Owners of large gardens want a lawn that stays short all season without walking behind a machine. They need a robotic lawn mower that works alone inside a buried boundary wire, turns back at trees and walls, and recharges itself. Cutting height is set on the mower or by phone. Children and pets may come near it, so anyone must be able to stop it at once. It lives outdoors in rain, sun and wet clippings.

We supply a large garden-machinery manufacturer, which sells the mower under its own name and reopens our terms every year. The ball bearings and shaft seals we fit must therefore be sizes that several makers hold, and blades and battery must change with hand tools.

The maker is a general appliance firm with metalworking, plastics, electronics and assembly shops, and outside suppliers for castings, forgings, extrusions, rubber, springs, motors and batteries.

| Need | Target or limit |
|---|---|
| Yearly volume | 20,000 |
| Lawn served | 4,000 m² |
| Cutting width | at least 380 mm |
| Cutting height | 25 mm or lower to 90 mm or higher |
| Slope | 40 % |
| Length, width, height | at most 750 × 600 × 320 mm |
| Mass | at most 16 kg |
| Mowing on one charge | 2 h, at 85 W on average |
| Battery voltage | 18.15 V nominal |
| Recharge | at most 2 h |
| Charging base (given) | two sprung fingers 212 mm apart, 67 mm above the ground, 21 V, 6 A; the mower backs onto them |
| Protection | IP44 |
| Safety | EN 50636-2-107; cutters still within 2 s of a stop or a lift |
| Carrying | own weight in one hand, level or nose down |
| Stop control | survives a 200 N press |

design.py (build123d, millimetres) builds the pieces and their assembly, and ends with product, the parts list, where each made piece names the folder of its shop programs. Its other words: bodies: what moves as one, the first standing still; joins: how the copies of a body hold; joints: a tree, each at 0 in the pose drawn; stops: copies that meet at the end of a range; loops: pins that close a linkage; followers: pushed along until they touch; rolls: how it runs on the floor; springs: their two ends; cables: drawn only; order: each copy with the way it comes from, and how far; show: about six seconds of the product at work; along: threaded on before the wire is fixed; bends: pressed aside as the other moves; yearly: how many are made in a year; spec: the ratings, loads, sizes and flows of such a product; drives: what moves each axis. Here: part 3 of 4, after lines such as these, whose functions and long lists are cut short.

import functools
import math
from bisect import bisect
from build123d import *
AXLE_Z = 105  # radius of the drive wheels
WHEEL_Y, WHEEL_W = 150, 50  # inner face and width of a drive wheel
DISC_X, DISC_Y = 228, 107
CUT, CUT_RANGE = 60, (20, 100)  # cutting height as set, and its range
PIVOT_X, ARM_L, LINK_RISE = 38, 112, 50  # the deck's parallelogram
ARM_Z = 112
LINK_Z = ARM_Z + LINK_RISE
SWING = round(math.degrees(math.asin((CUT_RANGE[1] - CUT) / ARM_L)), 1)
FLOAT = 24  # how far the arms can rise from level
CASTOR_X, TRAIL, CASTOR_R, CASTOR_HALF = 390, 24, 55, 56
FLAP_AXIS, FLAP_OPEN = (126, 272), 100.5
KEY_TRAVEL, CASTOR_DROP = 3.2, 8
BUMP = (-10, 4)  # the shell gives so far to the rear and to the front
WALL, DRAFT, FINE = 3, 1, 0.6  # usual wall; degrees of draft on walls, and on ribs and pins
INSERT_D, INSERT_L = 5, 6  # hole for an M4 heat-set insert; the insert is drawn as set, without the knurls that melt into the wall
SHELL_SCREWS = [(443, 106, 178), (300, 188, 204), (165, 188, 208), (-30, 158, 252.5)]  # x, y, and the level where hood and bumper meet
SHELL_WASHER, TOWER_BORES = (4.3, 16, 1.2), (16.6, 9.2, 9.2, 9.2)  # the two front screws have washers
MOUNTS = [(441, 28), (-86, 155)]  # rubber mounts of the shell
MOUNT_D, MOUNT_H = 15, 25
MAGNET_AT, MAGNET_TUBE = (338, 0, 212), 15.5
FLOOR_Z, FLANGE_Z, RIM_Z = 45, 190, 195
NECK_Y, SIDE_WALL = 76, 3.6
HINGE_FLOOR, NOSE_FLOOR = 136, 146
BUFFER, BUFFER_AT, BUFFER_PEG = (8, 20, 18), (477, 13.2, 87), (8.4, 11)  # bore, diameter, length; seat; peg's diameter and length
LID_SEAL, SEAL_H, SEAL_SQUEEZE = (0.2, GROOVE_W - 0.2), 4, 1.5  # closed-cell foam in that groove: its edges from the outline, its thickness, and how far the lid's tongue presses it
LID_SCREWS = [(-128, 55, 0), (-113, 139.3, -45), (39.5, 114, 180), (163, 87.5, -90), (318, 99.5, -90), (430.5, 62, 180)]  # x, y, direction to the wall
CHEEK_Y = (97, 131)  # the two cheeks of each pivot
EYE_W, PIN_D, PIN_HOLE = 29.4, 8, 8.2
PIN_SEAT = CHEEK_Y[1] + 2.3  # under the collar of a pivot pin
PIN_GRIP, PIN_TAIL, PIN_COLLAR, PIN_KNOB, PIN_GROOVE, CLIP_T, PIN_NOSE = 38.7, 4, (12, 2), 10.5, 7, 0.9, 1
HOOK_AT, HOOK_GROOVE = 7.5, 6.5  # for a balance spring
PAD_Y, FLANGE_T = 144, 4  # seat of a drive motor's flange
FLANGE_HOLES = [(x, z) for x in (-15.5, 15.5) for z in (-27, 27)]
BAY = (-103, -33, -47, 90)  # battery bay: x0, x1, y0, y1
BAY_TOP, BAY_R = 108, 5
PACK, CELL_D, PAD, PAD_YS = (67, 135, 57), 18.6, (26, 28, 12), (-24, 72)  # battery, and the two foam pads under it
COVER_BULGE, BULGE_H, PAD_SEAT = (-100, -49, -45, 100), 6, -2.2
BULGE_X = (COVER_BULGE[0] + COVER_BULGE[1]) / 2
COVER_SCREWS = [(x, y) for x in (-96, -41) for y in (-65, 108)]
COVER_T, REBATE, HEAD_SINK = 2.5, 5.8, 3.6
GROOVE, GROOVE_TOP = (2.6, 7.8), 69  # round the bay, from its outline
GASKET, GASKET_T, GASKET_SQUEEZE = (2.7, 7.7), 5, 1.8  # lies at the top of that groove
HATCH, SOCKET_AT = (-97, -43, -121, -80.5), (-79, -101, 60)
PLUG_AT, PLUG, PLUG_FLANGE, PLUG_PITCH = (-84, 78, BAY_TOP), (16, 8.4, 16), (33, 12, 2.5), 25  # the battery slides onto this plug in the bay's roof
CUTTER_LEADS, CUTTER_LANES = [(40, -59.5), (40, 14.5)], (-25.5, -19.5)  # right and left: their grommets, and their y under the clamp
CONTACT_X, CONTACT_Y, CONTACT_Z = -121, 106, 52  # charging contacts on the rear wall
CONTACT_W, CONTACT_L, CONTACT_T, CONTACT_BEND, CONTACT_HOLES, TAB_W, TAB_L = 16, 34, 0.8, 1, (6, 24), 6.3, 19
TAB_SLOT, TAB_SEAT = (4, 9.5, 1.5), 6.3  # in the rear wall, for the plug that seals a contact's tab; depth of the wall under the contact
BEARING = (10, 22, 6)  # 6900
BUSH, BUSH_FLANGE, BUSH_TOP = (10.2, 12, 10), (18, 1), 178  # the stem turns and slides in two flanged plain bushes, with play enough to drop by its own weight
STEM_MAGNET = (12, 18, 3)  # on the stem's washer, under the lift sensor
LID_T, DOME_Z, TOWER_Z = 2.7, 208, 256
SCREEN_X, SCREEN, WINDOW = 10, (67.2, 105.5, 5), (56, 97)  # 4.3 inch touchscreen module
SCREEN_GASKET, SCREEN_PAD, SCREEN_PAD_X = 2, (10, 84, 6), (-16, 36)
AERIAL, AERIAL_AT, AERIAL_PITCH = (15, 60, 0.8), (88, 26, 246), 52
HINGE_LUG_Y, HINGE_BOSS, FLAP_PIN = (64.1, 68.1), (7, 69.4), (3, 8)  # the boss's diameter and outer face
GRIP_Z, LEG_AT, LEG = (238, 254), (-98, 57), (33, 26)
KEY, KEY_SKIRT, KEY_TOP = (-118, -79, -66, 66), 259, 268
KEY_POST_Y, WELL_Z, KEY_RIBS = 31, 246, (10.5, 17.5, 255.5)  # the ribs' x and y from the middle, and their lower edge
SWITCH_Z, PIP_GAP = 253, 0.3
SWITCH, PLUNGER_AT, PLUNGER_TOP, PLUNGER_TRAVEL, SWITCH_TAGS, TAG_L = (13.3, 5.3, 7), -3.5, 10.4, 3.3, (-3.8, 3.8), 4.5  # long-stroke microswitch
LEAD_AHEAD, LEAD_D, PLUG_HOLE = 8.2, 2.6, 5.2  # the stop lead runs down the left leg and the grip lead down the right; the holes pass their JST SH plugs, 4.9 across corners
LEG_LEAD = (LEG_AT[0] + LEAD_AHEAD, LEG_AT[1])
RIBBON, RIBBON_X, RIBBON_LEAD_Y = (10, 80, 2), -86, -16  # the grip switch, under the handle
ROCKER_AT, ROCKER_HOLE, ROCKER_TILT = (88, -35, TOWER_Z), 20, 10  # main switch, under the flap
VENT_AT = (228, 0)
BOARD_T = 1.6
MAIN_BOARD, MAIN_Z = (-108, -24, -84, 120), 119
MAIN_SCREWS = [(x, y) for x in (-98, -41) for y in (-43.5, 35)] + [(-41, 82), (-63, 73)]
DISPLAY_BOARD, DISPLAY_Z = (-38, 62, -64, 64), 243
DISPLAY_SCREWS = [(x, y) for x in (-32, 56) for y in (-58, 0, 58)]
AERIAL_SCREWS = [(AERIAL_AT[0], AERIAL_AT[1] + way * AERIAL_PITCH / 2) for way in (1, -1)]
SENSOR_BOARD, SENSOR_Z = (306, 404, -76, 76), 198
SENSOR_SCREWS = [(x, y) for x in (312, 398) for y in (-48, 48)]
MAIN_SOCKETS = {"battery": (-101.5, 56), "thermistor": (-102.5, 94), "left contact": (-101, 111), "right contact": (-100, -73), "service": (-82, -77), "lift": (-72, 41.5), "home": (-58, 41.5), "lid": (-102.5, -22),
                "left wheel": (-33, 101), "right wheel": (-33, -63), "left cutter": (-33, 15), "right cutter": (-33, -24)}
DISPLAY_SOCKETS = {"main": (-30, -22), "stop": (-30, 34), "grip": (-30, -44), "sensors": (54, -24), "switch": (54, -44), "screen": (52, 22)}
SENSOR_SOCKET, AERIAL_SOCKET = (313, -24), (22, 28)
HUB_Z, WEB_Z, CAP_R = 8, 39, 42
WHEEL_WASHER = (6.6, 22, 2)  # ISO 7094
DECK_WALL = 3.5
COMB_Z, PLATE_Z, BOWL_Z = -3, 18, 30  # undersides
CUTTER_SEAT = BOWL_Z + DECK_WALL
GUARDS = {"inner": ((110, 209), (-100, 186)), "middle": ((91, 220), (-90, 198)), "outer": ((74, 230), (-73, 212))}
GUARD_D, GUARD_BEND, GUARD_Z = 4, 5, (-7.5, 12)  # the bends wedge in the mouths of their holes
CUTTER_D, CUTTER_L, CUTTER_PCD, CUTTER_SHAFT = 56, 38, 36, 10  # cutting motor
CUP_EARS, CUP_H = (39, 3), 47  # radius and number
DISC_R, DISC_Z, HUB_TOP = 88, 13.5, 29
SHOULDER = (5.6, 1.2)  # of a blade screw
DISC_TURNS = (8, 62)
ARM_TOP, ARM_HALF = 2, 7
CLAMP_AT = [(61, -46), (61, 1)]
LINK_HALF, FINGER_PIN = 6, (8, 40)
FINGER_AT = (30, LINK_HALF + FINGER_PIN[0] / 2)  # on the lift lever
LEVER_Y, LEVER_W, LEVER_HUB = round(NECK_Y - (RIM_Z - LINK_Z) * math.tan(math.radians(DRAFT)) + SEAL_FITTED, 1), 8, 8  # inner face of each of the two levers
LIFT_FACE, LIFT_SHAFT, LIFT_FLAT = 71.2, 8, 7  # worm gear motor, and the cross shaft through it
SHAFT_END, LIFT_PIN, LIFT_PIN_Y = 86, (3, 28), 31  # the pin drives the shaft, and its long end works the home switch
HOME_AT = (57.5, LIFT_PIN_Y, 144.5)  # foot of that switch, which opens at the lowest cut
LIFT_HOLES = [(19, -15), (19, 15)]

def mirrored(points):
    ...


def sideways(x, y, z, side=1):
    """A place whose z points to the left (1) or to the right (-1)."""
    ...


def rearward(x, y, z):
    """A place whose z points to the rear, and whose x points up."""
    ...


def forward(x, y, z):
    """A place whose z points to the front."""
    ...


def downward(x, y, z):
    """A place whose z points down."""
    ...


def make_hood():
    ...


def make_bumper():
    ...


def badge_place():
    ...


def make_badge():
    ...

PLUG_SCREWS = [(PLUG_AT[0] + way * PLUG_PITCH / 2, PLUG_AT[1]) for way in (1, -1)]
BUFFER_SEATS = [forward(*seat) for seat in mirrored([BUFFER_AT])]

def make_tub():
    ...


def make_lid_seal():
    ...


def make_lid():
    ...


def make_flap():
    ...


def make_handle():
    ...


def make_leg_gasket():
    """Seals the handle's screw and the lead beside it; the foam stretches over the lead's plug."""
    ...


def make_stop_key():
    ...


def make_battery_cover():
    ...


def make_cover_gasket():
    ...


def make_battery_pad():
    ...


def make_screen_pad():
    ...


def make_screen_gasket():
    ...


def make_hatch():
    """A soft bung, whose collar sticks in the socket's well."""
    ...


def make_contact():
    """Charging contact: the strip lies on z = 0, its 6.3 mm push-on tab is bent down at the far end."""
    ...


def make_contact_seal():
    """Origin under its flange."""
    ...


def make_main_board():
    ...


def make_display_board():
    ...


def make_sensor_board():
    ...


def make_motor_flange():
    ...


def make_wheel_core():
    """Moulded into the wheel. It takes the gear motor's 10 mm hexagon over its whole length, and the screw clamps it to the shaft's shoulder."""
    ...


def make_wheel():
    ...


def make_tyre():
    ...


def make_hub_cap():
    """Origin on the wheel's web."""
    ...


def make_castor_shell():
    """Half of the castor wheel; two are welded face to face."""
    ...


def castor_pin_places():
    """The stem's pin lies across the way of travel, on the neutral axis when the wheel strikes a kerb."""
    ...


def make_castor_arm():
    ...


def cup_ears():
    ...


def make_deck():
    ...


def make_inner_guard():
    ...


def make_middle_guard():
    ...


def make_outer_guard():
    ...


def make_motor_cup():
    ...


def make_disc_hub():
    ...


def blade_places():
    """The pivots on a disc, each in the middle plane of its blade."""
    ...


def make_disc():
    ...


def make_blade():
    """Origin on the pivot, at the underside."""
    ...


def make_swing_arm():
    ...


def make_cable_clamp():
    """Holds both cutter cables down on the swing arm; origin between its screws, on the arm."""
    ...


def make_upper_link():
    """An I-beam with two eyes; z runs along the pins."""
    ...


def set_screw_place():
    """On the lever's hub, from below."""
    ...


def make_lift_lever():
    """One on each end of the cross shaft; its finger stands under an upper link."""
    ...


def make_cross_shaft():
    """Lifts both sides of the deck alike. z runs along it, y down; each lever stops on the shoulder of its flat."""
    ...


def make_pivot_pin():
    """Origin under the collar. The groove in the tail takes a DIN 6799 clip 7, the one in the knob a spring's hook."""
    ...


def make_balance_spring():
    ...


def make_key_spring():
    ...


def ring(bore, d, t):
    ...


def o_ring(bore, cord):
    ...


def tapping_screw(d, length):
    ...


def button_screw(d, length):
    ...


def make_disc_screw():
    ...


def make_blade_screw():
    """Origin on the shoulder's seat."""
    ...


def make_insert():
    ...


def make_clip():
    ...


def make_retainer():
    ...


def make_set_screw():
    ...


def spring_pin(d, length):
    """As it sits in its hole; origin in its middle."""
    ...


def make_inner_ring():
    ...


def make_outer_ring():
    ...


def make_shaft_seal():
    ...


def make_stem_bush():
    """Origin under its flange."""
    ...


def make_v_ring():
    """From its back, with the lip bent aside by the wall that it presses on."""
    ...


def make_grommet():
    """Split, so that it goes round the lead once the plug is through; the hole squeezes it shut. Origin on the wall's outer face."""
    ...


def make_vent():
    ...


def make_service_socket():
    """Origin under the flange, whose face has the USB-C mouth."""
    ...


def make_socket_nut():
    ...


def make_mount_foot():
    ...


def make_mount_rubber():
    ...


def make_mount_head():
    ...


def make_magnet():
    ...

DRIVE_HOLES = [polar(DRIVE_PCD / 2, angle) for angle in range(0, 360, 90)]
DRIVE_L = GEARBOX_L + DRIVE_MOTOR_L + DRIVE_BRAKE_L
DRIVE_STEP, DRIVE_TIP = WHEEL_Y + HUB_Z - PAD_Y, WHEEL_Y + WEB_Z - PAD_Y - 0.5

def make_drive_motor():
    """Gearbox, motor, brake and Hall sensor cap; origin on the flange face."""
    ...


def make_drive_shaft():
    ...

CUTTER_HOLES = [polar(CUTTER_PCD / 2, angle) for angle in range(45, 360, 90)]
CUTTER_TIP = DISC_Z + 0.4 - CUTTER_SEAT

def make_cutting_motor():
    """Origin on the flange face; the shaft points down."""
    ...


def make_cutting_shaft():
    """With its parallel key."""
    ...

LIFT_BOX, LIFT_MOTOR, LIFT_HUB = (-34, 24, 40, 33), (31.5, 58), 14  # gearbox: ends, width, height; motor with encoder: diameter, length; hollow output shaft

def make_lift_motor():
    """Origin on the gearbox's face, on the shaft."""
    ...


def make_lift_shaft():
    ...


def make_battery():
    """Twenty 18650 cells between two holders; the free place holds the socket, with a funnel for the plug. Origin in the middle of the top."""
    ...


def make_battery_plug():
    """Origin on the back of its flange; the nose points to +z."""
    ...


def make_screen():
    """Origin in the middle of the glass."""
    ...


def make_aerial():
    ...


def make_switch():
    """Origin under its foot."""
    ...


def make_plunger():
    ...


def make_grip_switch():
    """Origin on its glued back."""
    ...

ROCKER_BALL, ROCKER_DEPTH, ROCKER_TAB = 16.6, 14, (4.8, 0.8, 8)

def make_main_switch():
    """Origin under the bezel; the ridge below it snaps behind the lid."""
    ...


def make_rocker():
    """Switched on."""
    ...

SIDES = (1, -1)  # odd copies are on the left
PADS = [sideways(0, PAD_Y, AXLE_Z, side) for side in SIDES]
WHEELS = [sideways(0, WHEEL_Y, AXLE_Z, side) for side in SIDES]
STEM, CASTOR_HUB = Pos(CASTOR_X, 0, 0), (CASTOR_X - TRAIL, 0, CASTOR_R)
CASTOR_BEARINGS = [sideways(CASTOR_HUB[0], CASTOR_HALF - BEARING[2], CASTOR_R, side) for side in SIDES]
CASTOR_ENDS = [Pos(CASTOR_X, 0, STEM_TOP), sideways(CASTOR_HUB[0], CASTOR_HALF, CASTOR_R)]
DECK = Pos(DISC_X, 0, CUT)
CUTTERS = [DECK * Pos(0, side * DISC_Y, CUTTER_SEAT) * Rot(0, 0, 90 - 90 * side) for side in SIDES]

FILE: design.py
DISCS = [DECK * Pos(0, side * DISC_Y, 0) * Rot(0, 0, turn) for side, turn in zip(SIDES, DISC_TURNS)]
PIVOTS = [disc * place for disc in DISCS for place in blade_places()]
BLADE_SEATS = [pivot * downward(0, 0, SHOULDER[1] / 2) for pivot in PIVOTS]
PINS = [sideways(x, PIN_SEAT, z, side) for x in (PIVOT_X, PIVOT_X + ARM_L) for z in (ARM_Z, LINK_Z) for side in SIDES]
LINK_Y, SPRING_Y = sum(CHEEK_Y) / 2, PIN_SEAT + HOOK_AT
LIFT = sideways(PIVOT_X, LIFT_FACE, LINK_Z)
LEVERS = [sideways(PIVOT_X, y, LINK_Z) for y in (LEVER_Y, -LEVER_Y - LEVER_W)]
CLAMP = (PIVOT_X + CLAMP_AT[0][0], (CLAMP_AT[0][1] + CLAMP_AT[1][1]) / 2, ARM_Z + ARM_TOP)
CONTACTS = [rearward(CONTACT_X, side * CONTACT_Y, CONTACT_Z) for side in SIDES]
MOUNT_FEET = [Pos(x, y, FLANGE_Z) for x, y in mirrored(MOUNTS)]
KEY_POSTS = mirrored([(LEG_AT[0], KEY_POST_Y)])
SWITCH_AT = Location((LEG_AT[0], -PLUNGER_AT, SWITCH_Z), (0, 0, 90))
GLASS_Z = TOWER_Z - LID_T - 0.7 * SCREEN_GASKET  # the gasket is squeezed by 30 %
PACK_AT = ((BAY[0] + BAY[1]) / 2, (BAY[2] + BAY[3]) / 2, BAY_TOP)
# the pads and the cover's gasket have their free thickness, and are squeezed by a third between their two faces
PAD_Z, GASKET_Z = (FLOOR_Z + PAD_SEAT + BAY_TOP - PACK[2] - PAD[2]) / 2, GROOVE_TOP - GASKET_T + GASKET_SQUEEZE / 2


def guard_places(which):
    ends = [[Vector(x, side * y) for x, y in GUARDS[which]] for side in SIDES]
    return [DECK * Location(Plane(front, x_dir=rear - front, z_dir=(0, 0, 1))) for front, rear in ends]


def spring_ends(side):
    """The rims of the two knobs that a balance spring hooks on."""
    rear, front = Vector(PIVOT_X, side * SPRING_Y, LINK_Z), Vector(PIVOT_X + ARM_L, side * SPRING_Y, ARM_Z)
    way = (front - rear).normalized()
    return rear + way * (PIN_D / 2), front - way * (PIN_D / 2)


if __name__ == "__main__":
    screw_13, screw_3, button_8, button_10 = tapping_screw(4.2, 13), tapping_screw(2.9, 9.5), button_screw(4, 8), button_screw(4, 10)
    lid_screw, handle_screw, contact_screw, end_screw = tapping_screw(4.2, 16), tapping_screw(4.8, 19), tapping_screw(2.9, 6.5), button_screw(6, 12)
    flange, wheel, tyre, cap, castor_shell, contact = make_motor_flange(), make_wheel(), make_tyre(), make_hub_cap(), make_castor_shell(), make_contact()
    inner_guard, middle_guard, outer_guard, retainer, contact_seal = make_inner_guard(), make_middle_guard(), make_outer_guard(), make_retainer(), make_contact_seal()
    cup, hub, disc, blade, link, pin = make_motor_cup(), make_disc_hub(), make_disc(), make_blade(), make_upper_link(), make_pivot_pin()
    balance_spring, key_spring, grommet, insert, clip, flap_pin = make_balance_spring(), make_key_spring(), make_grommet(), make_insert(), make_clip(), spring_pin(*FLAP_PIN)
    drive_motor, drive_shaft, cutting_motor, cutting_shaft = make_drive_motor(), make_drive_shaft(), make_cutting_motor(), make_cutting_shaft()
    shaft_seal, flange_ring, cup_ring, inner_ring, outer_ring = make_shaft_seal(), o_ring(42, 2), o_ring(61, 2), make_inner_ring(), make_outer_ring()
    mount_foot, mount_rubber, mount_head, castor_pin, blade_screw, disc_screw = make_mount_foot(), make_mount_rubber(), make_mount_head(), spring_pin(3, 14), make_blade_screw(), make_disc_screw()
    shim, wheel_washer, disc_washer, key_washer, shell_washer = ring(10.06, 13.5, 1), ring(*WHEEL_WASHER), ring(5.3, 15, 1.2), ring(4.3, 12, 1), ring(*SHELL_WASHER)
    screen_pad, battery_pad, leg_gasket, stem_bush, buffer, wheel_core = make_screen_pad(), make_battery_pad(), make_leg_gasket(), make_stem_bush(), ring(*BUFFER), make_wheel_core()
    v_ring, lever, finger, set_screw = make_v_ring(), make_lift_lever(), spring_pin(*FINGER_PIN), make_set_screw()
    assembly = Compound(children=[
        Location() * make_tub(),  # Tub-1
        Pos(0, 0, FLANGE_Z - SEAL_SQUEEZE / 2) * make_lid_seal(),  # Lid seal-1
        Location() * make_lid(),  # Lid-1
        *[Pos(x, y, RIM_Z + WALL) * lid_screw for x, y, _ in mirrored(LID_SCREWS)],  # Lid screw
        Pos(*VENT_AT, DOME_Z) * make_vent(),  # Vent-1
        Pos(ROCKER_AT) * make_main_switch(),  # Main switch-1
        Pos(ROCKER_AT) * make_rocker(),  # Main switch rocker-1
        Pos(SCREEN_X, 0, GLASS_Z) * make_screen_gasket(),  # Screen gasket-1
        *[Pos(x, 0, DISPLAY_Z) * screen_pad for x in SCREEN_PAD_X],  # Screen pad
        Pos(SCREEN_X, 0, GLASS_Z) * make_screen(),  # Touchscreen-1
        Pos(AERIAL_AT) * make_aerial(),  # Aerial-1
        *[downward(x, y, AERIAL_AT[2] - AERIAL[2]) * contact_screw for x, y in AERIAL_SCREWS],  # Aerial screw
        downward(0, 0, DISPLAY_Z) * make_display_board(),  # Display board-1
        *[downward(x, y, DISPLAY_Z - BOARD_T) * screw_3 for x, y in DISPLAY_SCREWS],  # Display board screw
        downward(0, 0, SENSOR_Z) * make_sensor_board(),  # Sensor board-1
        *[downward(x, y, SENSOR_Z - BOARD_T) * screw_3 for x, y in SENSOR_SCREWS],  # Sensor board screw
        Location() * make_flap(),  # Flap-1
        *[sideways(FLAP_AXIS[0], HINGE_BOSS[1] - 0.5, FLAP_AXIS[1], side) * flap_pin for side in SIDES],  # Flap pin
        Location() * make_handle(),  # Handle-1
        *[Pos(x, y, DOME_Z) * leg_gasket for x, y in mirrored([LEG_AT])],  # Leg gasket
        *[downward(x, y, DOME_Z - WALL) * handle_screw for x, y in mirrored([LEG_AT])],  # Handle screw
        SWITCH_AT * make_switch(),  # Stop switch-1
        SWITCH_AT * make_plunger(),  # Stop switch plunger-1
        downward(RIBBON_X, 0, GRIP_Z[0]) * make_grip_switch(),  # Grip switch-1
        Location() * make_stop_key(),  # Stop key-1
        *[Pos(x, y, WELL_Z + WALL) * key_spring for x, y in KEY_POSTS],  # Key spring
        *[downward(x, y, WELL_Z) * key_washer for x, y in KEY_POSTS],  # Key washer
        *[downward(x, y, WELL_Z - 1) * screw_13 for x, y in KEY_POSTS],  # Key screw
        Pos(0, 0, MAIN_Z) * make_main_board(),  # Main board-1
        *[Pos(x, y, MAIN_Z + BOARD_T) * screw_3 for x, y in MAIN_SCREWS],  # Main board screw
        downward(*PLUG_AT) * make_battery_plug(),  # Battery plug-1
        *[downward(x, y, BAY_TOP - PLUG_FLANGE[2]) * screw_3 for x, y in PLUG_SCREWS],  # Plug screw
        Pos(PACK_AT) * make_battery(),  # Battery-1
        *[Pos(BULGE_X, y, PAD_Z) * battery_pad for y in PAD_YS],  # Battery pad
        Pos(0, 0, GASKET_Z) * make_cover_gasket(),  # Cover gasket-1
        Pos(0, 0, FLOOR_Z) * make_battery_cover(),  # Battery cover-1
        Pos(0, 0, FLOOR_Z) * make_hatch(),  # Hatch-1
        *[downward(x, y, FLOOR_Z + HEAD_SINK) * screw_13 for x, y in COVER_SCREWS],  # Cover screw
        downward(*SOCKET_AT) * make_service_socket(),  # Service socket-1
        Pos(SOCKET_AT) * Pos(0, 0, WALL) * make_socket_nut(),  # Socket nut-1
        *[downward(x, y, HINGE_FLOOR) * grommet for x, y in CUTTER_LEADS],  # Tub grommet
        *[seat * buffer for seat in BUFFER_SEATS],  # Nose buffer
        *[place * contact for place in CONTACTS],  # Charging contact
        *[place * Pos(CONTACT_L - CONTACT_T / 2, 0, -TAB_SEAT) * contact_seal for place in CONTACTS],  # Contact seal
        *[place * Pos(u, 0, CONTACT_T) * contact_screw for place in CONTACTS for u in CONTACT_HOLES],  # Contact screw
        Location() * make_hood(),  # Hood-1
        Location() * make_bumper(),  # Bumper-1
        Location(badge_place()) * make_badge(),  # Badge-1
        *[downward(x, y, z - WALL) * shell_washer for x, y, z in mirrored(SHELL_SCREWS[:1])],  # Shell washer
        *[downward(x, y, z - WALL - SHELL_WASHER[2] * (k < 2)) * screw_13 for k, (x, y, z) in enumerate(mirrored(SHELL_SCREWS))],  # Shell screw
        Pos(MAGNET_AT) * make_magnet(),  # Bump magnet-1
        *[foot * downward(0, 0, MOUNT_H) * insert for foot in MOUNT_FEET],  # Hood insert
        *[foot * mount_foot for foot in MOUNT_FEET],  # Mount foot
        *[foot * mount_rubber for foot in MOUNT_FEET],  # Mount rubber
        *[foot * mount_head for foot in MOUNT_FEET],  # Mount head
        *[foot * downward(0, 0, -4) * button_8 for foot in MOUNT_FEET],  # Mount screw
        *[pad * drive_motor for pad in PADS],  # Drive motor
        *[pad * drive_shaft for pad in PADS],  # Drive shaft
        *[pad * flange for pad in PADS],  # Motor flange
        *[pad * Pos(x, y, FLANGE_T) * button_10 for pad in PADS for x, y in DRIVE_HOLES],  # Gearbox screw
        *[pad * downward(0, 0, FLANGE_T + 6) * shaft_seal for pad in PADS],  # Shaft seal
        *[pad * Pos(0, 0, -0.8) * flange_ring for pad in PADS],  # Flange O-ring
        *[pad * Pos(x, y, FLANGE_T) * screw_13 for pad in PADS for x, y in FLANGE_HOLES],  # Flange screw
        *[place * wheel_core for place in WHEELS],  # Wheel core
        *[place * wheel for place in WHEELS],  # Wheel
        *[place * tyre for place in WHEELS],  # Tyre
        *[place * Pos(0, 0, WEB_Z) * wheel_washer for place in WHEELS],  # Wheel washer
        *[place * Pos(0, 0, WEB_Z + WHEEL_WASHER[2]) * end_screw for place in WHEELS],  # Wheel screw
        *[place * Pos(0, 0, WEB_Z) * cap for place in WHEELS],  # Hub cap
        STEM * make_castor_arm(),  # Castor arm-1
        *[sideways(*CASTOR_HUB, side) * castor_shell for side in SIDES],  # Castor shell
        *[place * inner_ring for place in CASTOR_BEARINGS],  # Bearing inner ring
        *[place * outer_ring for place in CASTOR_BEARINGS],  # Bearing outer ring
        *[STEM * place * castor_pin for place in castor_pin_places()],  # Castor pin
        *[place * shim for place in (downward(CASTOR_X, 0, NOSE_FLOOR - BUSH_FLANGE[1]), sideways(CASTOR_HUB[0], CASTOR_HALF, CASTOR_R, -1))],  # Castor shim

        *[place * stem_bush for place in (downward(CASTOR_X, 0, NOSE_FLOOR), Pos(CASTOR_X, 0, BUSH_TOP))],  # Stem bush
        sideways(CASTOR_HUB[0], BEARING[2] - CASTOR_HALF, CASTOR_R) * ring(10.2, 13, 2 * (CASTOR_HALF - BEARING[2])),  # Axle sleeve-1
        CASTOR_ENDS[0] * ring(6.4, 18, 1.6),  # Stem washer-1
        CASTOR_ENDS[0] * Pos(0, 0, 1.6) * ring(*STEM_MAGNET),  # Stem magnet-1
        CASTOR_ENDS[1] * ring(6.4, 12, 1.6),  # Castor washer-1
        *[place * Pos(0, 0, 1.6) * end_screw for place in CASTOR_ENDS],  # Castor screw
        DECK * make_deck(),  # Deck-1
        *[place * inner_guard for place in guard_places("inner")],  # Inner guard
        *[place * middle_guard for place in guard_places("middle")],  # Middle guard
        *[place * outer_guard for place in guard_places("outer")],  # Outer guard
        *[DECK * Pos(x, side * y, GUARD_Z[1]) * retainer for side in SIDES for ends in GUARDS.values() for x, y in ends],  # Guard retainer
        *[seat * cutting_motor for seat in CUTTERS],  # Cutting motor
        *[place * Pos(0, 0, CUTTER_SEAT) * cutting_shaft for place in DISCS],  # Cutting shaft
        *[seat * downward(x, y, -DECK_WALL) * button_10 for seat in CUTTERS for x, y in CUTTER_HOLES],  # Cutting motor screw
        *[seat * Pos(0, 0, 0.8) * cup_ring for seat in CUTTERS],  # Cup O-ring
        *[seat * cup for seat in CUTTERS],  # Motor cup
        *[seat * Pos(0, 0, CUP_H) * grommet for seat in CUTTERS],  # Cup grommet
        *[seat * downward(x, y, -DECK_WALL) * screw_13 for seat in CUTTERS for x, y in cup_ears()],  # Cup screw
        *[place * Pos(0, 0, DISC_Z + WALL) * hub for place in DISCS],  # Disc hub
        *[place * disc for place in DISCS],  # Disc
        *[place * downward(0, 0, DISC_Z) * disc_washer for place in DISCS],  # Disc washer
        *[place * downward(0, 0, DISC_Z - 1.2) * disc_screw for place in DISCS],  # Disc screw
        *[seat * insert for seat in BLADE_SEATS],  # Blade insert
        *[pivot * Pos(0, 0, 0.05 - SHOULDER[1] / 2) * blade for pivot in PIVOTS],  # Blade
        *[seat * blade_screw for seat in BLADE_SEATS],  # Blade screw
        Pos(PIVOT_X, 0, ARM_Z) * make_swing_arm(),  # Swing arm-1
        Pos(CLAMP) * make_cable_clamp(),  # Cable clamp-1
        *[downward(PIVOT_X + x, y, CLAMP[2] - WALL) * screw_13 for x, y in CLAMP_AT],  # Clamp screw
        *[sideways(PIVOT_X, side * LINK_Y, LINK_Z) * link for side in SIDES],  # Upper link
        *[place * pin for place in PINS],  # Pivot pin
        *[place * Pos(0, 0, -PIN_GRIP - CLIP_T) * clip for place in PINS],  # Pin clip
        *[Location(Plane(rear, z_dir=front - rear)) * balance_spring for rear, front in map(spring_ends, SIDES)],  # Balance spring
        LIFT * make_lift_motor(),  # Lift motor-1
        LIFT * make_lift_shaft(),  # Lift shaft-1
        *[sideways(PIVOT_X + x, NECK_Y - 1, LINK_Z + z) * button_10 for x, z in LIFT_HOLES],  # Lift motor screw
        sideways(PIVOT_X, 0, LINK_Z) * make_cross_shaft(),  # Cross shaft-1
        forward(PIVOT_X + (LIFT_PIN[1] - LIFT_HUB) / 2, LIFT_PIN_Y, LINK_Z) * spring_pin(*LIFT_PIN),  # Lift pin-1
        Pos(HOME_AT) * make_switch(),  # Home switch-1
        Pos(HOME_AT) * make_plunger(),  # Home switch plunger-1
        *[sideways(PIVOT_X, LEVER_Y, LINK_Z, side) * downward(0, 0, 0) * v_ring for side in SIDES],  # Lift seal
        *[place * lever for place in LEVERS],  # Lift lever
        *[place * Pos(*FINGER_AT, (LEVER_W + side * (FINGER_PIN[1] - LEVER_W)) / 2) * finger for place, side in zip(LEVERS, SIDES)],  # Lift finger
        *[place * set_screw_place() * set_screw for place in LEVERS],  # Lever screw
    ])


# ---------------------------------------------------------------- the product
UP, DOWN, LEFT, RIGHT, FORE, AFT = [0, 0, 1], [0, 0, -1], [0, 1, 0], [0, -1, 0], [1, 0, 0], [-1, 0, 0]
HANDS = [(1, "left", LEFT), (2, "right", RIGHT)]
GREEN, GREY, BLACK = "#0f6b47 plastic", "#3b3b42 plastic", "#1d1d20 plastic"


def made(folder, material, finish, **more):
    return {"folder": folder, "material": material, "finish": finish, **more}


def bought(name, material, finish, grams, **more):
    return {"bought": name, "material": material, "finish": finish, "grams": grams, **more}


def tapped(d, places, z0, z1, male=False):
    return [{"male": male, "d": d, "pitch": {4: 0.7, 5: 0.8, 6: 1, 12: 1}[d], "from": [x, y, z0], "to": [x, y, z1]} for x, y in places]


def copies(name, count, first=1, step=1):
    return [f"{name}-{first + k * step}" for k in range(count)]


def numbered(k, *names):
    return [f"{name}-{k}" for name in names]


def share(k, name, count):
    """The copies of the k-th of several like groups."""
    return copies(name, count, count * (k - 1) + 1)


def put(what, way=None, travel=0, **more):
    return {"put": [what] if isinstance(what, str) else what, **({"from": way, "travel": travel} if way else {}), **more}


def group(name, *steps):
    return {"group": name, "steps": list(steps)}


def hinge(name, on, moves, at, axis, **more):
    return {"name": name, "type": "hinge", "on": on, "moves": moves, "at": list(at), "axis": axis, **more}


def slide(name, on, moves, at, axis, low, high, **more):
    return {"name": name, "type": "slide", "on": on, "moves": moves, "at": list(at), "axis": axis, "range": [low, high], **more}


def cable(d, *points, finish="black rubber"):
    """Each point: x, y, z, its direction, and its body if that is not the chassis."""
    return {"d": d, "finish": finish, "through": [[body[0] if body else "chassis", [x, y, z], list(way)] for x, y, z, way, *body in points]}


def on_main(name, way=DOWN):
    return (*MAIN_SOCKETS[name], MAIN_Z + BOARD_T, way)


def on_display(name, way=UP):
    return (*DISPLAY_SOCKETS[name], DISPLAY_Z - BOARD_T, way)


def wheel_cable(hand, side):
    """The two leads turn side by side in the gap between the motors."""
    (x, y), end = MAIN_SOCKETS[f"{hand} wheel"], side * (PAD_Y - DRIVE_L)
    return cable(5, (side * 6, end, AXLE_Z - 4, (0, -side, 0)), (side * 6, end - side * 17, 118, UP), (side * 6, end, 134, (0, side, 0)), (0, y - side * 18, 134, (0, side, 0)), (0, y, 152, UP), (x / 2, y, 169, AFT),
                 (x, y, 152, DOWN), on_main(f"{hand} wheel"))


def cutter_cable(hand, side):
    """Under the cross shaft and out through the floor; then along the swing arm's axis, so that the deck's travel only twists it."""
    (x, y), lane, (u, v) = CUTTER_LEADS[side > 0], CUTTER_LANES[side > 0], MAIN_SOCKETS[f"{hand} cutter"]
    lying, rise, top, bend = CLAMP[2] + 2.5, HINGE_FLOOR + 4, CUT + CUTTER_SEAT + CUP_H, abs(y - lane) / 2
    a, b, _ = run = [round(k, 3) for k in Vector(x - u, y - v).normalized()]
    return cable(5, on_main(f"{hand} cutter", UP), (u, v, rise, UP), (u + a * bend, v + b * bend, rise + bend, run), (x - a * bend, y - b * bend, rise + bend, run), (x, y, rise, DOWN), (x, y, lying + bend, DOWN),
                 (x, (y + lane) / 2, lying, (0, -side, 0)), (x + bend, lane, lying, FORE, "swing arm"), (CLAMP[0], lane, lying, FORE, "swing arm"), (CLAMP[0] + 30, lane, lying + 0.2, FORE, "swing arm"),
                 (168, side * 46, 110, (0.5, side * 0.87, 0), "deck"), (188, side * 89, 133, UP, "deck"), (208, side * 98, top + 27, (0.91, side * 0.41, 0), "deck"),
                 (DISC_X, side * DISC_Y, top + 4, DOWN, "deck"), (DISC_X, side * DISC_Y, CUT + CUTTER_SEAT + CUTTER_L, DOWN, "deck"))


def over_and_down(name, start, aside=0):
    """From a rising point in a half circle over to a socket of the main board, or to the pin so far to the left of its middle."""
    x, y, z, _ = on_main(name)
    run = Vector(x - start[0], y + aside - start[1])
    return (*start, UP), (start[0] + run.X / 2, start[1] + run.Y / 2, start[2] + run.length / 2, [round(v, 3) for v in run.normalized()]), (x, y + aside, start[2], DOWN), (x, y + aside, z, DOWN)


def down_the_leg(name, side):
    """From inside the handle through a leg and the lid to a socket of the display board."""
    (x, y), (u, v) = LEG_LEAD, DISPLAY_SOCKETS[name]
    return ((RIBBON_X, side * (y - 16), SWITCH_Z - 6, (0, side, 0)), (x, side * y, 232, DOWN), (x, side * y, 202, DOWN), (x + 14, side * (y - 2), 188, FORE), (u - 16, v, 188, FORE), (u, v, 204, UP), on_display(name))


TAB_TIP, TAB_Z = CONTACT_X + TAB_L, CONTACT_Z + CONTACT_L - CONTACT_T / 2
LIFT_END = (PIVOT_X + LIFT_BOX[0] - LIFT_MOTOR[1], LIFT_FACE - LIFT_BOX[3] / 2, LINK_Z)
DRIVE_UNIT = "brushless planetary gear motor 42 mm, 18 V 50 W, 100:1, 50 rpm, 6 N m, with Hall sensors and spring-applied brake 0.1 N m"
CUTTER_UNIT = "brushless motor 56 mm, 18 V 50 W, 3200 rpm, 0.15 N m, with Hall sensors"
LIFT_UNIT = "worm gear motor 18 V 6 W, 3 rpm, 5 N m, 58 x 40, hollow shaft 8 mm, with Hall encoder"
SWITCH_UNIT = "sealed long-stroke microswitch 13.3 x 7 x 5.3, break contact, 12 V 0.1 A, opens at 0.8 mm of its 3.3 mm travel, solder"
ROCKER_UNIT = "sealed round rocker switch, hole 20, on-off, 6 A 250 V, IP65, panel to 3 mm"
MOUNT_UNIT = "waisted rubber buffer mount 15 x 25 M4, stud and tapped hole"
BEARING_UNIT = "sealed ball bearing 6900-2RS, 10 x 22 x 6"
STAINLESS = {
    "TAPPING 4.2x13": ["Key screw", "Cover screw", "Shell screw", "Flange screw", "Cup screw", "Clamp screw"], "TAPPING 4.2x16": ["Lid screw"], "TAPPING 4.8x19": ["Handle screw"],
    "TAPPING 2.9x9.5": ["Main board screw", "Display board screw", "Sensor board screw", "Plug screw"], "TAPPING 2.9x6.5": ["Contact screw", "Aerial screw"], "ISO7089 M6": ["Castor washer"], "DIN6799 7": ["Pin clip"]}
LOCKING = {  # name: thread, length, grams, pieces
    "button screw ISO 7380 M4 x 8": (4, 8, 1.1, ["Mount screw"]), "self-sealing button screw ISO 7380 M4 x 10": (4, 10, 1.3, ["Gearbox screw", "Cutting motor screw", "Lift motor screw"]),
    "button screw ISO 7380 M6 x 12": (6, 12, 3.8, ["Wheel screw", "Castor screw"]), "hexagon screw ISO 4017 M5 x 12": (5, 12, 3.1, ["Disc screw"]), "set screw ISO 4026 M4 x 5": (4, 5, 0.35, ["Lever screw"])}
STANDARD = {"INSERT M4x6": ["Hood insert", "Blade insert"], "ORING 42x2": ["Flange O-ring"], "ORING 61x2": ["Cup O-ring"], "MAGNET 12x4": ["Bump magnet"]}
FRONT_PIVOT = PIVOT_X + ARM_L

product = {
    "name": "Robomow robot lawn mower",
    "yearly": 20000,
    "pieces": {
        "Hood": made("hood", "ASA", GREEN),
        "Bumper": made("bumper", "PP", GREY),
        "Badge": made("badge", "ASA", "#5fa884 plastic"),
        "Flap": made("flap", "ASA", "#2b2b33 plastic"),
        "Stop key": made("stop_key", "ASA", "#e0384e plastic"),
        "Handle": made("handle", "PA6-GF30", BLACK),
        "Tub": made("tub", "PP-GF30", BLACK),
        "Lid": made("lid", "PP-GF30", BLACK),
        "Lid seal": made("lid_seal", "foam", "black foam"),
        "Battery cover": made("battery_cover", "PP-GF30", BLACK),
        "Cover gasket": made("cover_gasket", "foam", "black foam"),
        "Leg gasket": made("leg_gasket", "foam", "black foam"),
        "Battery pad": made("battery_pad", "foam", "black foam"),
        "Screen gasket": made("screen_gasket", "foam", "black foam"),
        "Screen pad": made("screen_pad", "foam", "black foam"),
        "Hatch": made("hatch", "rubber EPDM", "black rubber"),
        "Charging contact": made("contact", "brass C260", "nickel"),
        "Contact seal": made("contact_seal", "rubber EPDM", "black rubber"),
        "Main board": made("main_board", "FR4", "green"),
        "Display board": made("display_board", "FR4", "green"),
        "Sensor board": made("sensor_board", "FR4", "green"),
        "Motor flange": made("motor_flange", "PA6-GF30", BLACK),
        "Wheel": made("wheel", "PP-GF30", "#2a2a2e plastic"),
        "Wheel core": made("wheel_core", "sintered stainless steel", "stainless steel"),
        "Tyre": made("tyre", "TPE", "black rubber"),
        "Hub cap": made("hub_cap", "PP", "#2a2a2e plastic"),
        "Castor shell": made("castor_shell", "PP", BLACK),
        "Castor arm": made("castor_arm", "stainless steel 304", "stainless steel"),
        "Deck": made("deck", "PP-GF30", BLACK),
        "Inner guard": made("inner_guard", "stainless steel 304", "stainless steel"),
        "Middle guard": made("middle_guard", "stainless steel 304", "stainless steel"),
        "Outer guard": made("outer_guard", "stainless steel 304", "stainless steel"),
        "Motor cup": made("motor_cup", "PP-GF30", BLACK),
        "Disc hub": made("disc_hub", "aluminium 6061-T6", "aluminium"),
        "Disc": made("disc", "PA6-GF30", "#2a2a2e plastic"),
        "Blade": made("blade", "stainless steel 420", "stainless steel"),
        "Swing arm": made("swing_arm", "PA6-GF30", BLACK),
        "Cable clamp": made("cable_clamp", "PA6-GF30", BLACK),
        "Upper link": made("upper_link", "PA6-GF30", BLACK),
        "Lift lever": made("lift_lever", "sintered stainless steel", "stainless steel"),
        "Cross shaft": made("cross_shaft", "stainless steel 304", "stainless steel"),
        "Pivot pin": made("pivot_pin", "stainless steel 304", "stainless steel"),
        "Balance spring": made("balance_spring", "stainless steel 304", "stainless steel"),
        "Key spring": made("key_spring", "stainless steel 304", "stainless steel"),
        "Drive motor": bought(DRIVE_UNIT, "steel", "steel", 1000, threads=tapped(4, DRIVE_HOLES, 0, -8)),
        "Drive shaft": bought(DRIVE_UNIT, "steel", "steel", 48, threads=tapped(6, [(0, 0)], DRIVE_TIP, DRIVE_TIP - 14)),
        "Cutting motor": bought(CUTTER_UNIT, "aluminium", "aluminium", 430, threads=tapped(4, CUTTER_HOLES, 0, 7)),
        "Cutting shaft": bought(CUTTER_UNIT, "stainless steel", "stainless steel", 29, threads=tapped(5, [(0, 0)], CUTTER_TIP, CUTTER_TIP + 13)),
        "Lift motor": bought(LIFT_UNIT, "zinc alloy", "zinc alloy", 390, threads=tapped(4, LIFT_HOLES, 0, -7)),
        "Lift shaft": bought(LIFT_UNIT, "steel", "steel", 35),
        "Battery": bought("lithium-ion battery pack 18.15 V 9.6 Ah, 5S4P, with protection board, thermistor and socket", "plastic", "#2456a8 plastic", 1200),
        "Battery plug": bought("blind-mate panel plug 2 + 2, 30 A, 60 A peak, sealed flange, with leads to an XT60 and a JST PH", "PA6", "yellow plastic", 7),
        "Touchscreen": bought("4.3 inch TFT touchscreen module 3.3 V 0.8 W, SPI, with flex lead", "glass", "black glass", 62),
        "Stop switch": bought(SWITCH_UNIT, "pbt", "black plastic", 0.7),
        "Stop switch plunger": bought(SWITCH_UNIT, "pbt", "red plastic", 0.02),
        "Home switch": bought(SWITCH_UNIT, "pbt", "black plastic", 0.7),
        "Home switch plunger": bought(SWITCH_UNIT, "pbt", "red plastic", 0.02),
        "Grip switch": bought("sealed self-adhesive ribbon switch 80 x 10 x 2, make contact at 3 N, 12 V 0.1 A, with lead", "PVC", "black plastic", 2),
        "Main switch": bought(ROCKER_UNIT, "pa6", "black plastic", 4.1),
        "Main switch rocker": bought(ROCKER_UNIT, "pc", "black plastic", 1.6),
        "Service socket": bought("USB-C panel socket M12 x 1, IP67, 5 V", "plastic", "black plastic", 5, threads=tapped(12, [(0, 0)], 0, -14, True)),
        "Socket nut": bought("panel nut M12 x 1", "brass", "nickel", 2, threads=tapped(12, [(0, 0)], 0, 3)),
        "Vent": bought("snap-in membrane vent for a 12 mm hole, IP67", "PA6", "black plastic", 1),
        "Mount foot": bought(MOUNT_UNIT, "zinc steel", "zinc steel", 2.4, threads=tapped(4, [(0, 0)], 0, 5)),
        "Mount rubber": bought(MOUNT_UNIT, "rubber CR", "black rubber", 3.6, flexible=True),
        "Mount head": bought(MOUNT_UNIT, "zinc steel", "zinc steel", 2.5, threads=tapped(4, [(0, 0)], MOUNT_H, MOUNT_H + INSERT_L, True)),
        "Shaft seal": bought("rotary shaft seal 12 x 22 x 7, type AS, nbr", "rubber", "black rubber", 4.1),
        "Lift seal": bought("V-ring shaft seal V-8A, nbr", "rubber", "black rubber", 0.2),
        "Tub grommet": bought("split rubber grommet for a 20 mm hole, 20 x 5, 3 mm panel", "rubber", "black rubber", 3, flexible=True),
        "Cup grommet": bought("split rubber grommet for a 20 mm hole, 20 x 5, 3 mm panel", "rubber", "black rubber", 3, flexible=True),
        "Nose buffer": bought("hollow rubber buffer 20 x 8 x 18, 45 Shore A, 31 N/mm", "rubber EPDM", "black rubber", 5.4),
        "Stem bush": bought("flanged plain bush 10.2 x 12 x 10, flange 18, plastic", "filled pa6 with solid lubricant", "dark grey plastic", 0.71),
        "Stem magnet": bought("ring magnet 18 x 12 x 3, magnetised along, neodymium", "neodymium", "nickel", 3.2),
        "Bearing inner ring": bought(BEARING_UNIT, "steel", "steel", 3),
        "Bearing outer ring": bought(BEARING_UNIT, "steel", "steel", 6.5),
        "Guard retainer": bought("push-on retaining washer for a 4 mm rod, stainless", "stainless steel", "stainless steel", 0.12, flexible=True),
        "Flap pin": bought("slotted spring pin ISO 8752 3 x 8, stainless", "stainless steel", "stainless steel", 0.3, flexible=True),
        "Castor pin": bought("slotted spring pin ISO 8752 3 x 14, stainless", "stainless steel", "stainless steel", 0.5, flexible=True),
        "Castor shim": bought("shim ring 10 x 13.5 x 1, stainless", "stainless steel", "stainless steel", 0.5),
        "Axle sleeve": bought("spacer sleeve 10.2 x 13 x 100, steel", "zinc steel", "zinc steel", 40),
        "Wheel washer": bought("extra large washer ISO 7094 M6 x 22, stainless", "stainless steel", "stainless steel", 5.4),
        "Stem washer": bought("large washer ISO 7093 M6 x 18, stainless", "stainless steel", "stainless steel", 2.8),
        "Shell washer": bought("penny washer M4, 16 x 1.2, stainless", "stainless steel", "stainless steel", 1.8),
        "Disc washer": bought("large washer ISO 7093 M5 x 15, stainless", "stainless steel", "stainless steel", 1.5),
        "Key washer": bought("large washer ISO 7093 M4 x 12, stainless", "stainless steel", "stainless steel", 0.8),
        "Blade screw": bought("mower blade shoulder screw M4, stainless, with locking patch", "stainless steel", "stainless steel", 1.6, threads=tapped(4, [(0, 0)], 0, -5.5, True)),
        "Lift finger": bought("slotted spring pin ISO 8752 8 x 40, stainless", "stainless steel", "stainless steel", 9),
        "Lift pin": bought("slotted spring pin ISO 8752 3 x 28, stainless", "stainless steel", "stainless steel", 1),
        "Aerial": bought("screw-on printed cellular aerial 60 x 15, with coaxial lead and U.FL plug", "FR4", "black plastic", 1.4),
        **{name: bought(f"{size}, stainless, with locking patch", "stainless steel", "stainless steel", grams, threads=tapped(d, [(0, 0)], 0, -length, True))
           for size, (d, length, grams, names) in LOCKING.items() for name in names},
        **{name: {"bought": size, "material": "stainless steel", "finish": "stainless steel"} for size, names in STAINLESS.items() for name in names},
        **{name: {"bought": size} for size, names in STANDARD.items() for name in names},
    },
    "bodies": {
        "chassis": ["Tub-1"],
        "shell": [*numbered(1, "Hood", "Bumper", "Badge", "Bump magnet"), *copies("Shell screw", 8), *copies("Shell washer", 2), *copies("Hood insert", 4), *copies("Mount head", 4)],
        "flap": ["Flap-1"],
        "hatch": ["Hatch-1"],
        "stop key": ["Stop key-1", *copies("Key washer", 2), *copies("Key screw", 2)],
        "plunger": ["Stop switch plunger-1"],
        "home plunger": ["Home switch plunger-1"],
        "rocker": ["Main switch rocker-1"],
        **{f"{hand} wheel": numbered(k, "Drive shaft", "Wheel core", "Wheel", "Tyre", "Wheel washer", "Wheel screw", "Hub cap") for k, hand, _ in HANDS},
        "castor": [*numbered(1, "Castor arm", "Axle sleeve", "Castor washer", "Stem washer", "Stem magnet"), *[copy for k in (1, 2) for copy in numbered(k, "Bearing inner ring", "Castor pin", "Castor shim", "Castor screw")]],
        "castor wheel": [*copies("Castor shell", 2), *copies("Bearing outer ring", 2)],
        "lever": [*numbered(1, "Lift shaft", "Cross shaft", "Lift pin"), *[copy for k in (1, 2) for copy in numbered(k, "Lift lever", "Lift finger", "Lever screw", "Lift seal")]],
        **{f"{hand} link": [f"Upper link-{k}"] for k, hand, _ in HANDS},
        "swing arm": ["Swing arm-1", "Cable clamp-1", *copies("Clamp screw", 2)],
        "deck": ["Deck-1", *[copy for k in (1, 2) for copy in numbered(k, "Inner guard", "Middle guard", "Outer guard", "Cutting motor", "Cup O-ring", "Motor cup", "Cup grommet")],
                 *copies("Guard retainer", 12), *copies("Cutting motor screw", 8), *copies("Cup screw", 6), *copies("Pivot pin", 4, 5), *copies("Pin clip", 4, 5)],
        **{f"{hand} disc": [*numbered(k, "Cutting shaft", "Disc hub", "Disc", "Disc washer", "Disc screw"), *share(k, "Blade insert", 4), *share(k, "Blade screw", 4)] for k, hand, _ in HANDS},
        **{f"blade {k}": [f"Blade-{k}"] for k in range(1, 9)},
    },
    "joins": [
        ["Badge-1", "Hood-1", "glue"], ["Bump magnet-1", "Hood-1", "glue"], ["Vent-1", "Lid-1", "snap"], ["Screen gasket-1", "Touchscreen-1", "glue"],
        ["Stop switch-1", "Handle-1", "glue"], ["Grip switch-1", "Handle-1", "glue"], ["Home switch-1", "Tub-1", "press"], ["Main switch-1", "Lid-1", "snap"],
        ["Castor shell-1", "Castor shell-2", "weld"], ["Stem magnet-1", "Stem washer-1", "glue"], ["Lift pin-1", "Lift shaft-1", "press"], ["Lift pin-1", "Cross shaft-1", "press"],
        # The knurled inserts are set with heat, and the melt locks them in
        *[[insert, "Hood-1", "press"] for insert in copies("Hood insert", 4)], *[[insert, f"Disc-{k}", "press"] for k in (1, 2) for insert in share(k, "Blade insert", 4)],
        *[[*numbered(k, "Pin clip", "Pivot pin"), "snap"] for k in range(1, 9)],
        *[join for k in (1, 2) for join in (
            [f"Flap pin-{k}", "Lid-1", "press"], [*numbered(k, "Shaft seal", "Motor flange"), "press"], [*numbered(k, "Tyre", "Wheel"), "overmould"], [*numbered(k, "Hub cap", "Wheel"), "snap"],
            [f"Stem bush-{k}", "Tub-1", "press"], [*numbered(k, "Bearing outer ring", "Castor shell"), "press"], [f"Castor pin-{k}", "Castor arm-1", "press"], [*numbered(k, "Wheel", "Wheel core"), "overmould"],
            [*numbered(k, "Lift finger", "Lift lever"), "press"], [f"Lift seal-{k}", "Cross shaft-1", "press"], [f"Nose buffer-{k}", "Tub-1", "press"], [f"Tub grommet-{k}", "Tub-1", "snap"],
            [f"Contact seal-{k}", "Tub-1", "press"], [*numbered(k, "Cup grommet", "Motor cup"), "snap"], [f"Screen pad-{k}", "Touchscreen-1", "glue"], [f"Battery pad-{k}", "Battery-1", "glue"],
            *[[washer, guard, "press"] for washer, guard in zip(share(k, "Guard retainer", 6), [f"{which.capitalize()} guard-{k}" for which in GUARDS for _ in range(2)])])],
    ],
    "joints": [
        *[hinge(f"{hand} wheel", "chassis", f"{hand} wheel", (0, way[1] * WHEEL_Y, AXLE_Z), LEFT) for _, hand, way in HANDS],
        # Off the ground the castor drops by its own weight, and takes its magnet away from the lift sensor
        {**slide("castor swivel", "chassis", "castor", (CASTOR_X, 0, NOSE_FLOOR), UP, -CASTOR_DROP, 0, lifted=True), "type": "turn-slide"},
        hinge("castor roll", "castor", "castor wheel", CASTOR_HUB, LEFT),
        hinge("height", "chassis", "lever", (PIVOT_X, LIFT_FACE, LINK_Z), RIGHT, range=[-SWING, SWING], after={"float": 0}),
        # The stop at the top is on the tub, so that the float left over is less at a high cut and more at a low one; the range is that at 60 mm
        hinge("float", "lever", "left link", (PIVOT_X, LINK_Y, LINK_Z), RIGHT, range=[0, FLOAT], after={"height": 0}),
        hinge("deck pivot", "left link", "deck", (FRONT_PIVOT, LINK_Y, LINK_Z), RIGHT),
        hinge("right link", "chassis", "right link", (PIVOT_X, -LINK_Y, LINK_Z), RIGHT),
        hinge("swing arm", "chassis", "swing arm", (PIVOT_X, 0, ARM_Z), RIGHT),
        *[hinge(f"{hand} disc", "deck", f"{hand} disc", (DISC_X, way[1] * DISC_Y, CUT + BOWL_Z), UP) for _, hand, way in HANDS],
        *[hinge(f"blade {k}", "left disc" if k <= 4 else "right disc", f"blade {k}", [round(v, 3) for v in pivot.position], UP, slack=True) for k, pivot in enumerate(PIVOTS, 1)],
        # The shell floats in every level direction on all four mounts, which work in shear; only its fore-and-aft travel is a joint here
        slide("bump", "chassis", "shell", (*MOUNTS[0], FLANGE_Z + MOUNT_H / 2), FORE, *BUMP, flexes="Mount rubber-1"),
        hinge("flap", "chassis", "flap", (FLAP_AXIS[0], 0, FLAP_AXIS[1]), LEFT, range=[0, FLAP_OPEN], holds_by="hand"),
        slide("stop key", "chassis", "stop key", (LEG_AT[0], 0, WELL_Z), DOWN, 0, KEY_TRAVEL),
        slide("plunger", "chassis", "plunger", (LEG_AT[0], 0, SWITCH_Z + PLUNGER_TOP), DOWN, 0, PLUNGER_TRAVEL),
        slide("home plunger", "chassis", "home plunger", (HOME_AT[0] + PLUNGER_AT, HOME_AT[1], HOME_AT[2] + PLUNGER_TOP), DOWN, 0, PLUNGER_TRAVEL),
        hinge("main switch", "chassis", "rocker", ROCKER_AT, AFT, range=[0, 2 * ROCKER_TILT], holds_by=["Main switch rocker-1", "Main switch-1"]),
        slide("hatch", "chassis", "hatch", (*SOCKET_AT[:2], FLOOR_Z + COVER_T), DOWN, 0, 12, comes_out=True, holds_by=["Hatch-1", "Tub-1"]),
    ],
    "stops": [
        *[{"joint": "bump", "at": end, "between": ["Bumper-1", "Tub-1"]} for end in BUMP], *[{"joint": "flap", "at": end, "between": ["Flap-1", "Lid-1"]} for end in (0, FLAP_OPEN)],
        {"joint": "float", "at": 0, "between": ["Upper link-1", "Lift finger-1"]}, {"joint": "float", "at": FLOAT, "between": ["Swing arm-1", "Tub-1"]},
        {"joint": "stop key", "at": 0, "between": ["Key washer-1", "Handle-1"]}, {"joint": "stop key", "at": KEY_TRAVEL, "between": ["Stop key-1", "Handle-1"]},
        {"joint": "castor swivel.slide", "at": 0, "between": ["Castor shim-1", "Stem bush-1"]}, {"joint": "castor swivel.slide", "at": -CASTOR_DROP, "between": ["Stem washer-1", "Stem bush-2"]},
        {"joint": "hatch", "at": 0, "between": ["Hatch-1", "Tub-1"]},
    ],
    "loops": [{"between": ["swing arm", "deck"], "at": [FRONT_PIVOT, 0, ARM_Z], "axis": LEFT}, {"between": ["right link", "deck"], "at": [FRONT_PIVOT, -LINK_Y, LINK_Z], "axis": LEFT}],
    "followers": [{"joint": "plunger", "between": ["Stop switch plunger-1", "Stop key-1"], "toward": -1}, {"joint": "home plunger", "between": ["Home switch plunger-1", "Lift pin-1"], "toward": -1}],
    "bends": [numbered(k, "Mount rubber", "Mount head") for k in range(1, 5)],
    "springs": [
        *[{"copy": f"Balance spring-{k}", "from": ["chassis", list(spring_ends(way[1])[0])], "to": ["deck", list(spring_ends(way[1])[1])]} for k, _, way in HANDS],
        *[{"copy": f"Key spring-{k}", "from": ["chassis", [x, y, WELL_Z + WALL]], "to": ["stop key", [x, y, KEY_TOP - LID_T]]} for k, (x, y) in enumerate(KEY_POSTS, 1)],
    ],
    "rolls": {"along": FORE, "wheels": [["left wheel", "Tyre-1"], ["right wheel", "Tyre-2"], ["castor roll", "Castor shell-1", "Castor shell-2"]]},
    "drives": [
        *[{"joint": f"{hand} wheel", "by": numbered(k, "Drive motor", "Drive shaft"), "rated": 6, "peak": 12, "speed": 300, "brake": True} for k, hand, _ in HANDS],
        *[{"joint": f"{hand} disc", "by": numbered(k, "Cutting motor", "Cutting shaft"), "rated": 0.15, "peak": 0.4, "speed": 19200} for k, hand, _ in HANDS],
        {"joint": "height", "by": ["Lift motor-1", "Lift shaft-1"], "rated": 5, "peak": 9, "speed": 18, "brake": True},
    ],
    # Rails: the battery gives 18.15 V, 4.7 A on average and 31 A for seconds with all five motors at their peak, by the 30 A plug (60 A peak), the 30 A fuse and the load switch of the main board.
    #   The main switch works that load switch; with it off, all bridges and both converters are dead. Each brushless motor has a branch with an 8 A fuse.
    #   The two contacts bring 21 V and 6 A through a charge switch, a shunt and an ideal diode (0.6 W in all); the controller opens the switch by the current and by the pack's thermistor.
    #   The main board makes 5 V 2 A (Hall sensors, lid lead) and 3.3 V 0.3 A, from the battery or the dock; the display board makes its own 3.3 V 0.8 A, and 4 V 2 A for the cellular module.
    # Wheel motors (3 A, 6.5 A peak) and cutting motors (3.3 A, 8 A peak): three half bridges each on the main board; one lead each, with three phases of 0.5 mm2 and five Hall sensor cores.
    # Brakes of the wheel motors (4 W to open, 1 W each to stay open): a switch each on the main board, and two more cores in the motor's lead. They close once the wheels stand, and whenever the power goes.
    # Lift motor (0.5 A, 2 A stalled; its worm holds the deck): an H-bridge on the main board; one lead, with the encoder's cores. The home switch gives the encoder its zero and cuts off the way down.
    # Stop switch (break contact) and grip switch (make contact) reach the main board by their leads, the display board and the lid lead. Either clears a latch within 10 ms, whatever the controller does:
    #   all five bridges then brake, until the controller sets the latch anew at a command on the screen. A reset of the controller clears it too. The lift sensor over the castor's stem, and the tilt sensor at 30 degrees, clear a second latch, for the cutting motors.
    # Touchscreen: flex lead to the display board. Wire coils, bump sensors, lift sensor and tilt sensor: sensor board, by the sensor lead. USB socket: service lead to the main board. Aerial: its own coaxial lead.
    "cables": [
        *[wheel_cable(hand, way[1]) for _, hand, way in HANDS], *[cutter_cable(hand, way[1]) for _, hand, way in HANDS],
        *[cable(3.6, (PLUG_AT[0] - pole, PLUG_AT[1], BAY_TOP + WALL + 2, UP), *over_and_down("battery", (PLUG_AT[0] - pole, PLUG_AT[1], 150), pole), finish=finish) for pole, finish in ((3.6, "red plastic"), (-3.6, "black rubber"))],
        cable(2, (PLUG_AT[0], PLUG_AT[1] + 3, BAY_TOP + WALL + 2, UP), *over_and_down("thermistor", (PLUG_AT[0], PLUG_AT[1] + 3, 132))),
        cable(3, (TAB_TIP, CONTACT_Y, TAB_Z, FORE), (-91, 114, 94, (0, 0.7, 0.7)), (-91, 126, 114, UP), *over_and_down("left contact", (-88, 126, 138)), finish="red plastic"),
        cable(3, (TAB_TIP, -CONTACT_Y, TAB_Z, FORE), (-90, -CONTACT_Y, 100, UP), *over_and_down("right contact", (-96, -100, 136))),
        cable(3.5, (*SOCKET_AT[:2], SOCKET_AT[2] + 14, UP), *over_and_down("service", (*SOCKET_AT[:2], 136))),
        cable(3.5, (*LIFT_END, AFT), (*MAIN_SOCKETS["lift"], 140, DOWN), on_main("lift")),
        cable(LEAD_D, *[(HOME_AT[0] + SWITCH_TAGS[1], HOME_AT[1] - v, HOME_AT[2] - 3.2, RIGHT) for v in (1, 3.5)], (52.8, 19, 143, AFT), (20, 22, 147, AFT), (-36, 34, 146, AFT), (*MAIN_SOCKETS["home"], 130, DOWN), on_main("home")),
        cable(5, on_main("lid", UP), (*MAIN_SOCKETS["lid"], 160, UP), (-80, -6, 184, (0.8, 0.6, 0)), (-54, 8, 184, FORE), (-30, -8, 198, (0, -0.8, 0.6)), (*DISPLAY_SOCKETS["main"], 226, UP), on_display("main")),
        cable(3, (*ROCKER_AT[:2], TOWER_Z - ROCKER_DEPTH - ROCKER_TAB[2], DOWN), (71, -39.5, 214, AFT), (*DISPLAY_SOCKETS["switch"], 230, UP), on_display("switch")),
        cable(3.5, on_display("sensors", DOWN), (*DISPLAY_SOCKETS["sensors"], 212, DOWN), (80, SENSOR_SOCKET[1], 186, FORE), (268, SENSOR_SOCKET[1], 186, FORE), (298, SENSOR_SOCKET[1], 179, FORE),
              (*SENSOR_SOCKET, SENSOR_Z - BOARD_T, UP)),
        cable(LEAD_D, (LEG_AT[0] + 1, SWITCH_TAGS[1] - PLUNGER_AT, SWITCH_Z - 3.2, FORE), (RIBBON_X + 1, 18, SWITCH_Z - 4, LEFT), *down_the_leg("stop", 1)),
        cable(LEAD_D, (RIBBON_X, RIBBON_LEAD_Y, GRIP_Z[0], UP), (RIBBON_X, RIBBON_LEAD_Y - 9, SWITCH_Z - 6, RIGHT), *down_the_leg("grip", -1)),
        cable(1.1, (*AERIAL_SOCKET, DISPLAY_Z - BOARD_T - 1.8, LEFT), (40, 42, 236, FORE), (66, 40, 238, (0.9, 0, 0.4)), (AERIAL_AT[0] - 4, 40, AERIAL_AT[2] - AERIAL[2] - 0.6, FORE)),
        cable(0.3, (SCREEN_X + SCREEN[0] / 2, DISPLAY_SOCKETS["screen"][1], GLASS_Z - 4.5, FORE), (DISPLAY_BOARD[1] + 5, DISPLAY_SOCKETS["screen"][1], DISPLAY_Z + 0.5, DOWN),
              (*DISPLAY_SOCKETS["screen"], DISPLAY_Z - BOARD_T - 0.8, AFT), finish="#c98a2b plastic"),
    ],
    "order": [
        put("Tub-1"),
        put("Stem bush-1", DOWN, 30), put("Stem bush-2", UP, 30), put(copies("Nose buffer", 2), FORE, 25), put(numbered(1, "Home switch", "Home switch plunger"), UP, 60),
        put("Battery plug-1", DOWN, 80), put(copies("Plug screw", 2), DOWN, 80),
        put("Service socket-1", DOWN, 35), put("Socket nut-1", UP, 150),
        put(copies("Contact seal", 2), AFT, 25), put(copies("Charging contact", 2), AFT, 35), put(copies("Contact screw", 4), AFT, 25),
        group("castor wheel", put("Castor shell-1"), put("Castor shell-2", RIGHT, 20), put(numbered(1, "Bearing inner ring", "Bearing outer ring"), LEFT, 15), put("Axle sleeve-1", RIGHT, 115),
              put(numbered(2, "Bearing inner ring", "Bearing outer ring"), RIGHT, 15)),
        group("castor", put("Castor arm-1"), put("Castor pin-1", LEFT, 30), put("Castor pin-2", FORE, 30), put("Castor shim-1", UP, 55), put("Castor shim-2", LEFT, 130), put("@castor wheel", LEFT, 130),
              put("Castor washer-1", LEFT, 15), put("Castor screw-2", LEFT, 20)),
        put("@castor", DOWN, 150), put("Stem washer-1", UP, 25), put("Castor screw-1", UP, 35), put("Stem magnet-1", UP, 25),
        *[step for k, hand, way in HANDS for step in (
            group(f"{hand} drive", put(numbered(k, "Drive motor", "Drive shaft")), put(f"Motor flange-{k}", way, 50), put(share(k, "Gearbox screw", 4), way, 55), put(f"Shaft seal-{k}", way, 50),
                  put(f"Flange O-ring-{k}", [0, -way[1], 0], 140)),
            put(f"@{hand} drive", way, 160), put(share(k, "Flange screw", 4), way, 55))],
        put("Main board-1", UP, 90), put(copies("Main board screw", 6), UP, 90),
        put(numbered(1, "Lift motor", "Lift shaft"), UP, 60), put(copies("Lift motor screw", 2), LEFT, 130), put("Cross shaft-1", RIGHT, 245), put("Lift pin-1", path=[[-40, 0, 0], [0, 0, 45]]),
        # Seal and lever go onto the shaft's end through the gap before the inner cheek; each link is pinned as soon as it lies on its finger
        *[step for k, hand, way in HANDS for step in (
            put(f"Lift seal-{k}", path=[[0, way[1] * 12, 0], [0, 0, -130]]), group(f"{hand} lever", put(f"Lift lever-{k}"), put(f"Lift finger-{k}", way, 15)),
            put(f"@{hand} lever", path=[[0, way[1] * 7.8, 0], [0, 0, -130]]), put(f"Lever screw-{k}", DOWN, 125),
            put(f"Upper link-{k}", path=[[0, 0, 3], [60, 0, 0]]), put(f"Pivot pin-{k + 2}", way, 80), put(f"Pin clip-{k + 2}", path=[[15, 0, 0], [0, 0, 45]]))],
        *[group(f"{hand} disc", put(f"Disc-{k}"), put(share(k, "Blade insert", 4), DOWN, 15), put(share(k, "Blade", 4), DOWN, 15), put(share(k, "Blade screw", 4), DOWN, 15)) for k, hand, _ in HANDS],
        group("deck", put("Deck-1"), *[step for k, hand, _ in HANDS for step in (
            put(numbered(k, "Cutting motor", "Cutting shaft"), UP, 105), put(share(k, "Cutting motor screw", 4), DOWN, 45), put(f"Cup O-ring-{k}", UP, 85), put(f"Motor cup-{k}", UP, 85), put(f"Cup grommet-{k}", UP, 15),
            put(share(k, "Cup screw", 3), DOWN, 50), put(f"Disc hub-{k}", DOWN, 40), put(f"@{hand} disc", DOWN, 40), put(f"Disc washer-{k}", DOWN, 25), put(f"Disc screw-{k}", DOWN, 35))],
            put([guard for k in (1, 2) for guard in numbered(k, "Inner guard", "Middle guard", "Outer guard")], DOWN, 30), put(copies("Guard retainer", 12), UP, 25),
            put("Swing arm-1", AFT, 60), *[put(f"Pivot pin-{k + 4}", way, 150) for k, _, way in HANDS], put(copies("Pin clip", 2, 5), AFT, 15), put("Cable clamp-1", UP, 15), put(copies("Clamp screw", 2), DOWN, 70)),
        # The cutting motors' plugs pass the tub's floor before its split grommets go in
        put("@deck", DOWN, 175), *[put(f"Pivot pin-{k + pair}", way, 150) for pair in (6, 0) for k, _, way in HANDS], put([*copies("Pin clip", 2), *copies("Pin clip", 2, 7)], FORE, 15),
        put(copies("Tub grommet", 2), DOWN, 100),
        *[put(f"Balance spring-{k}", way, 110) for k, _, way in HANDS],
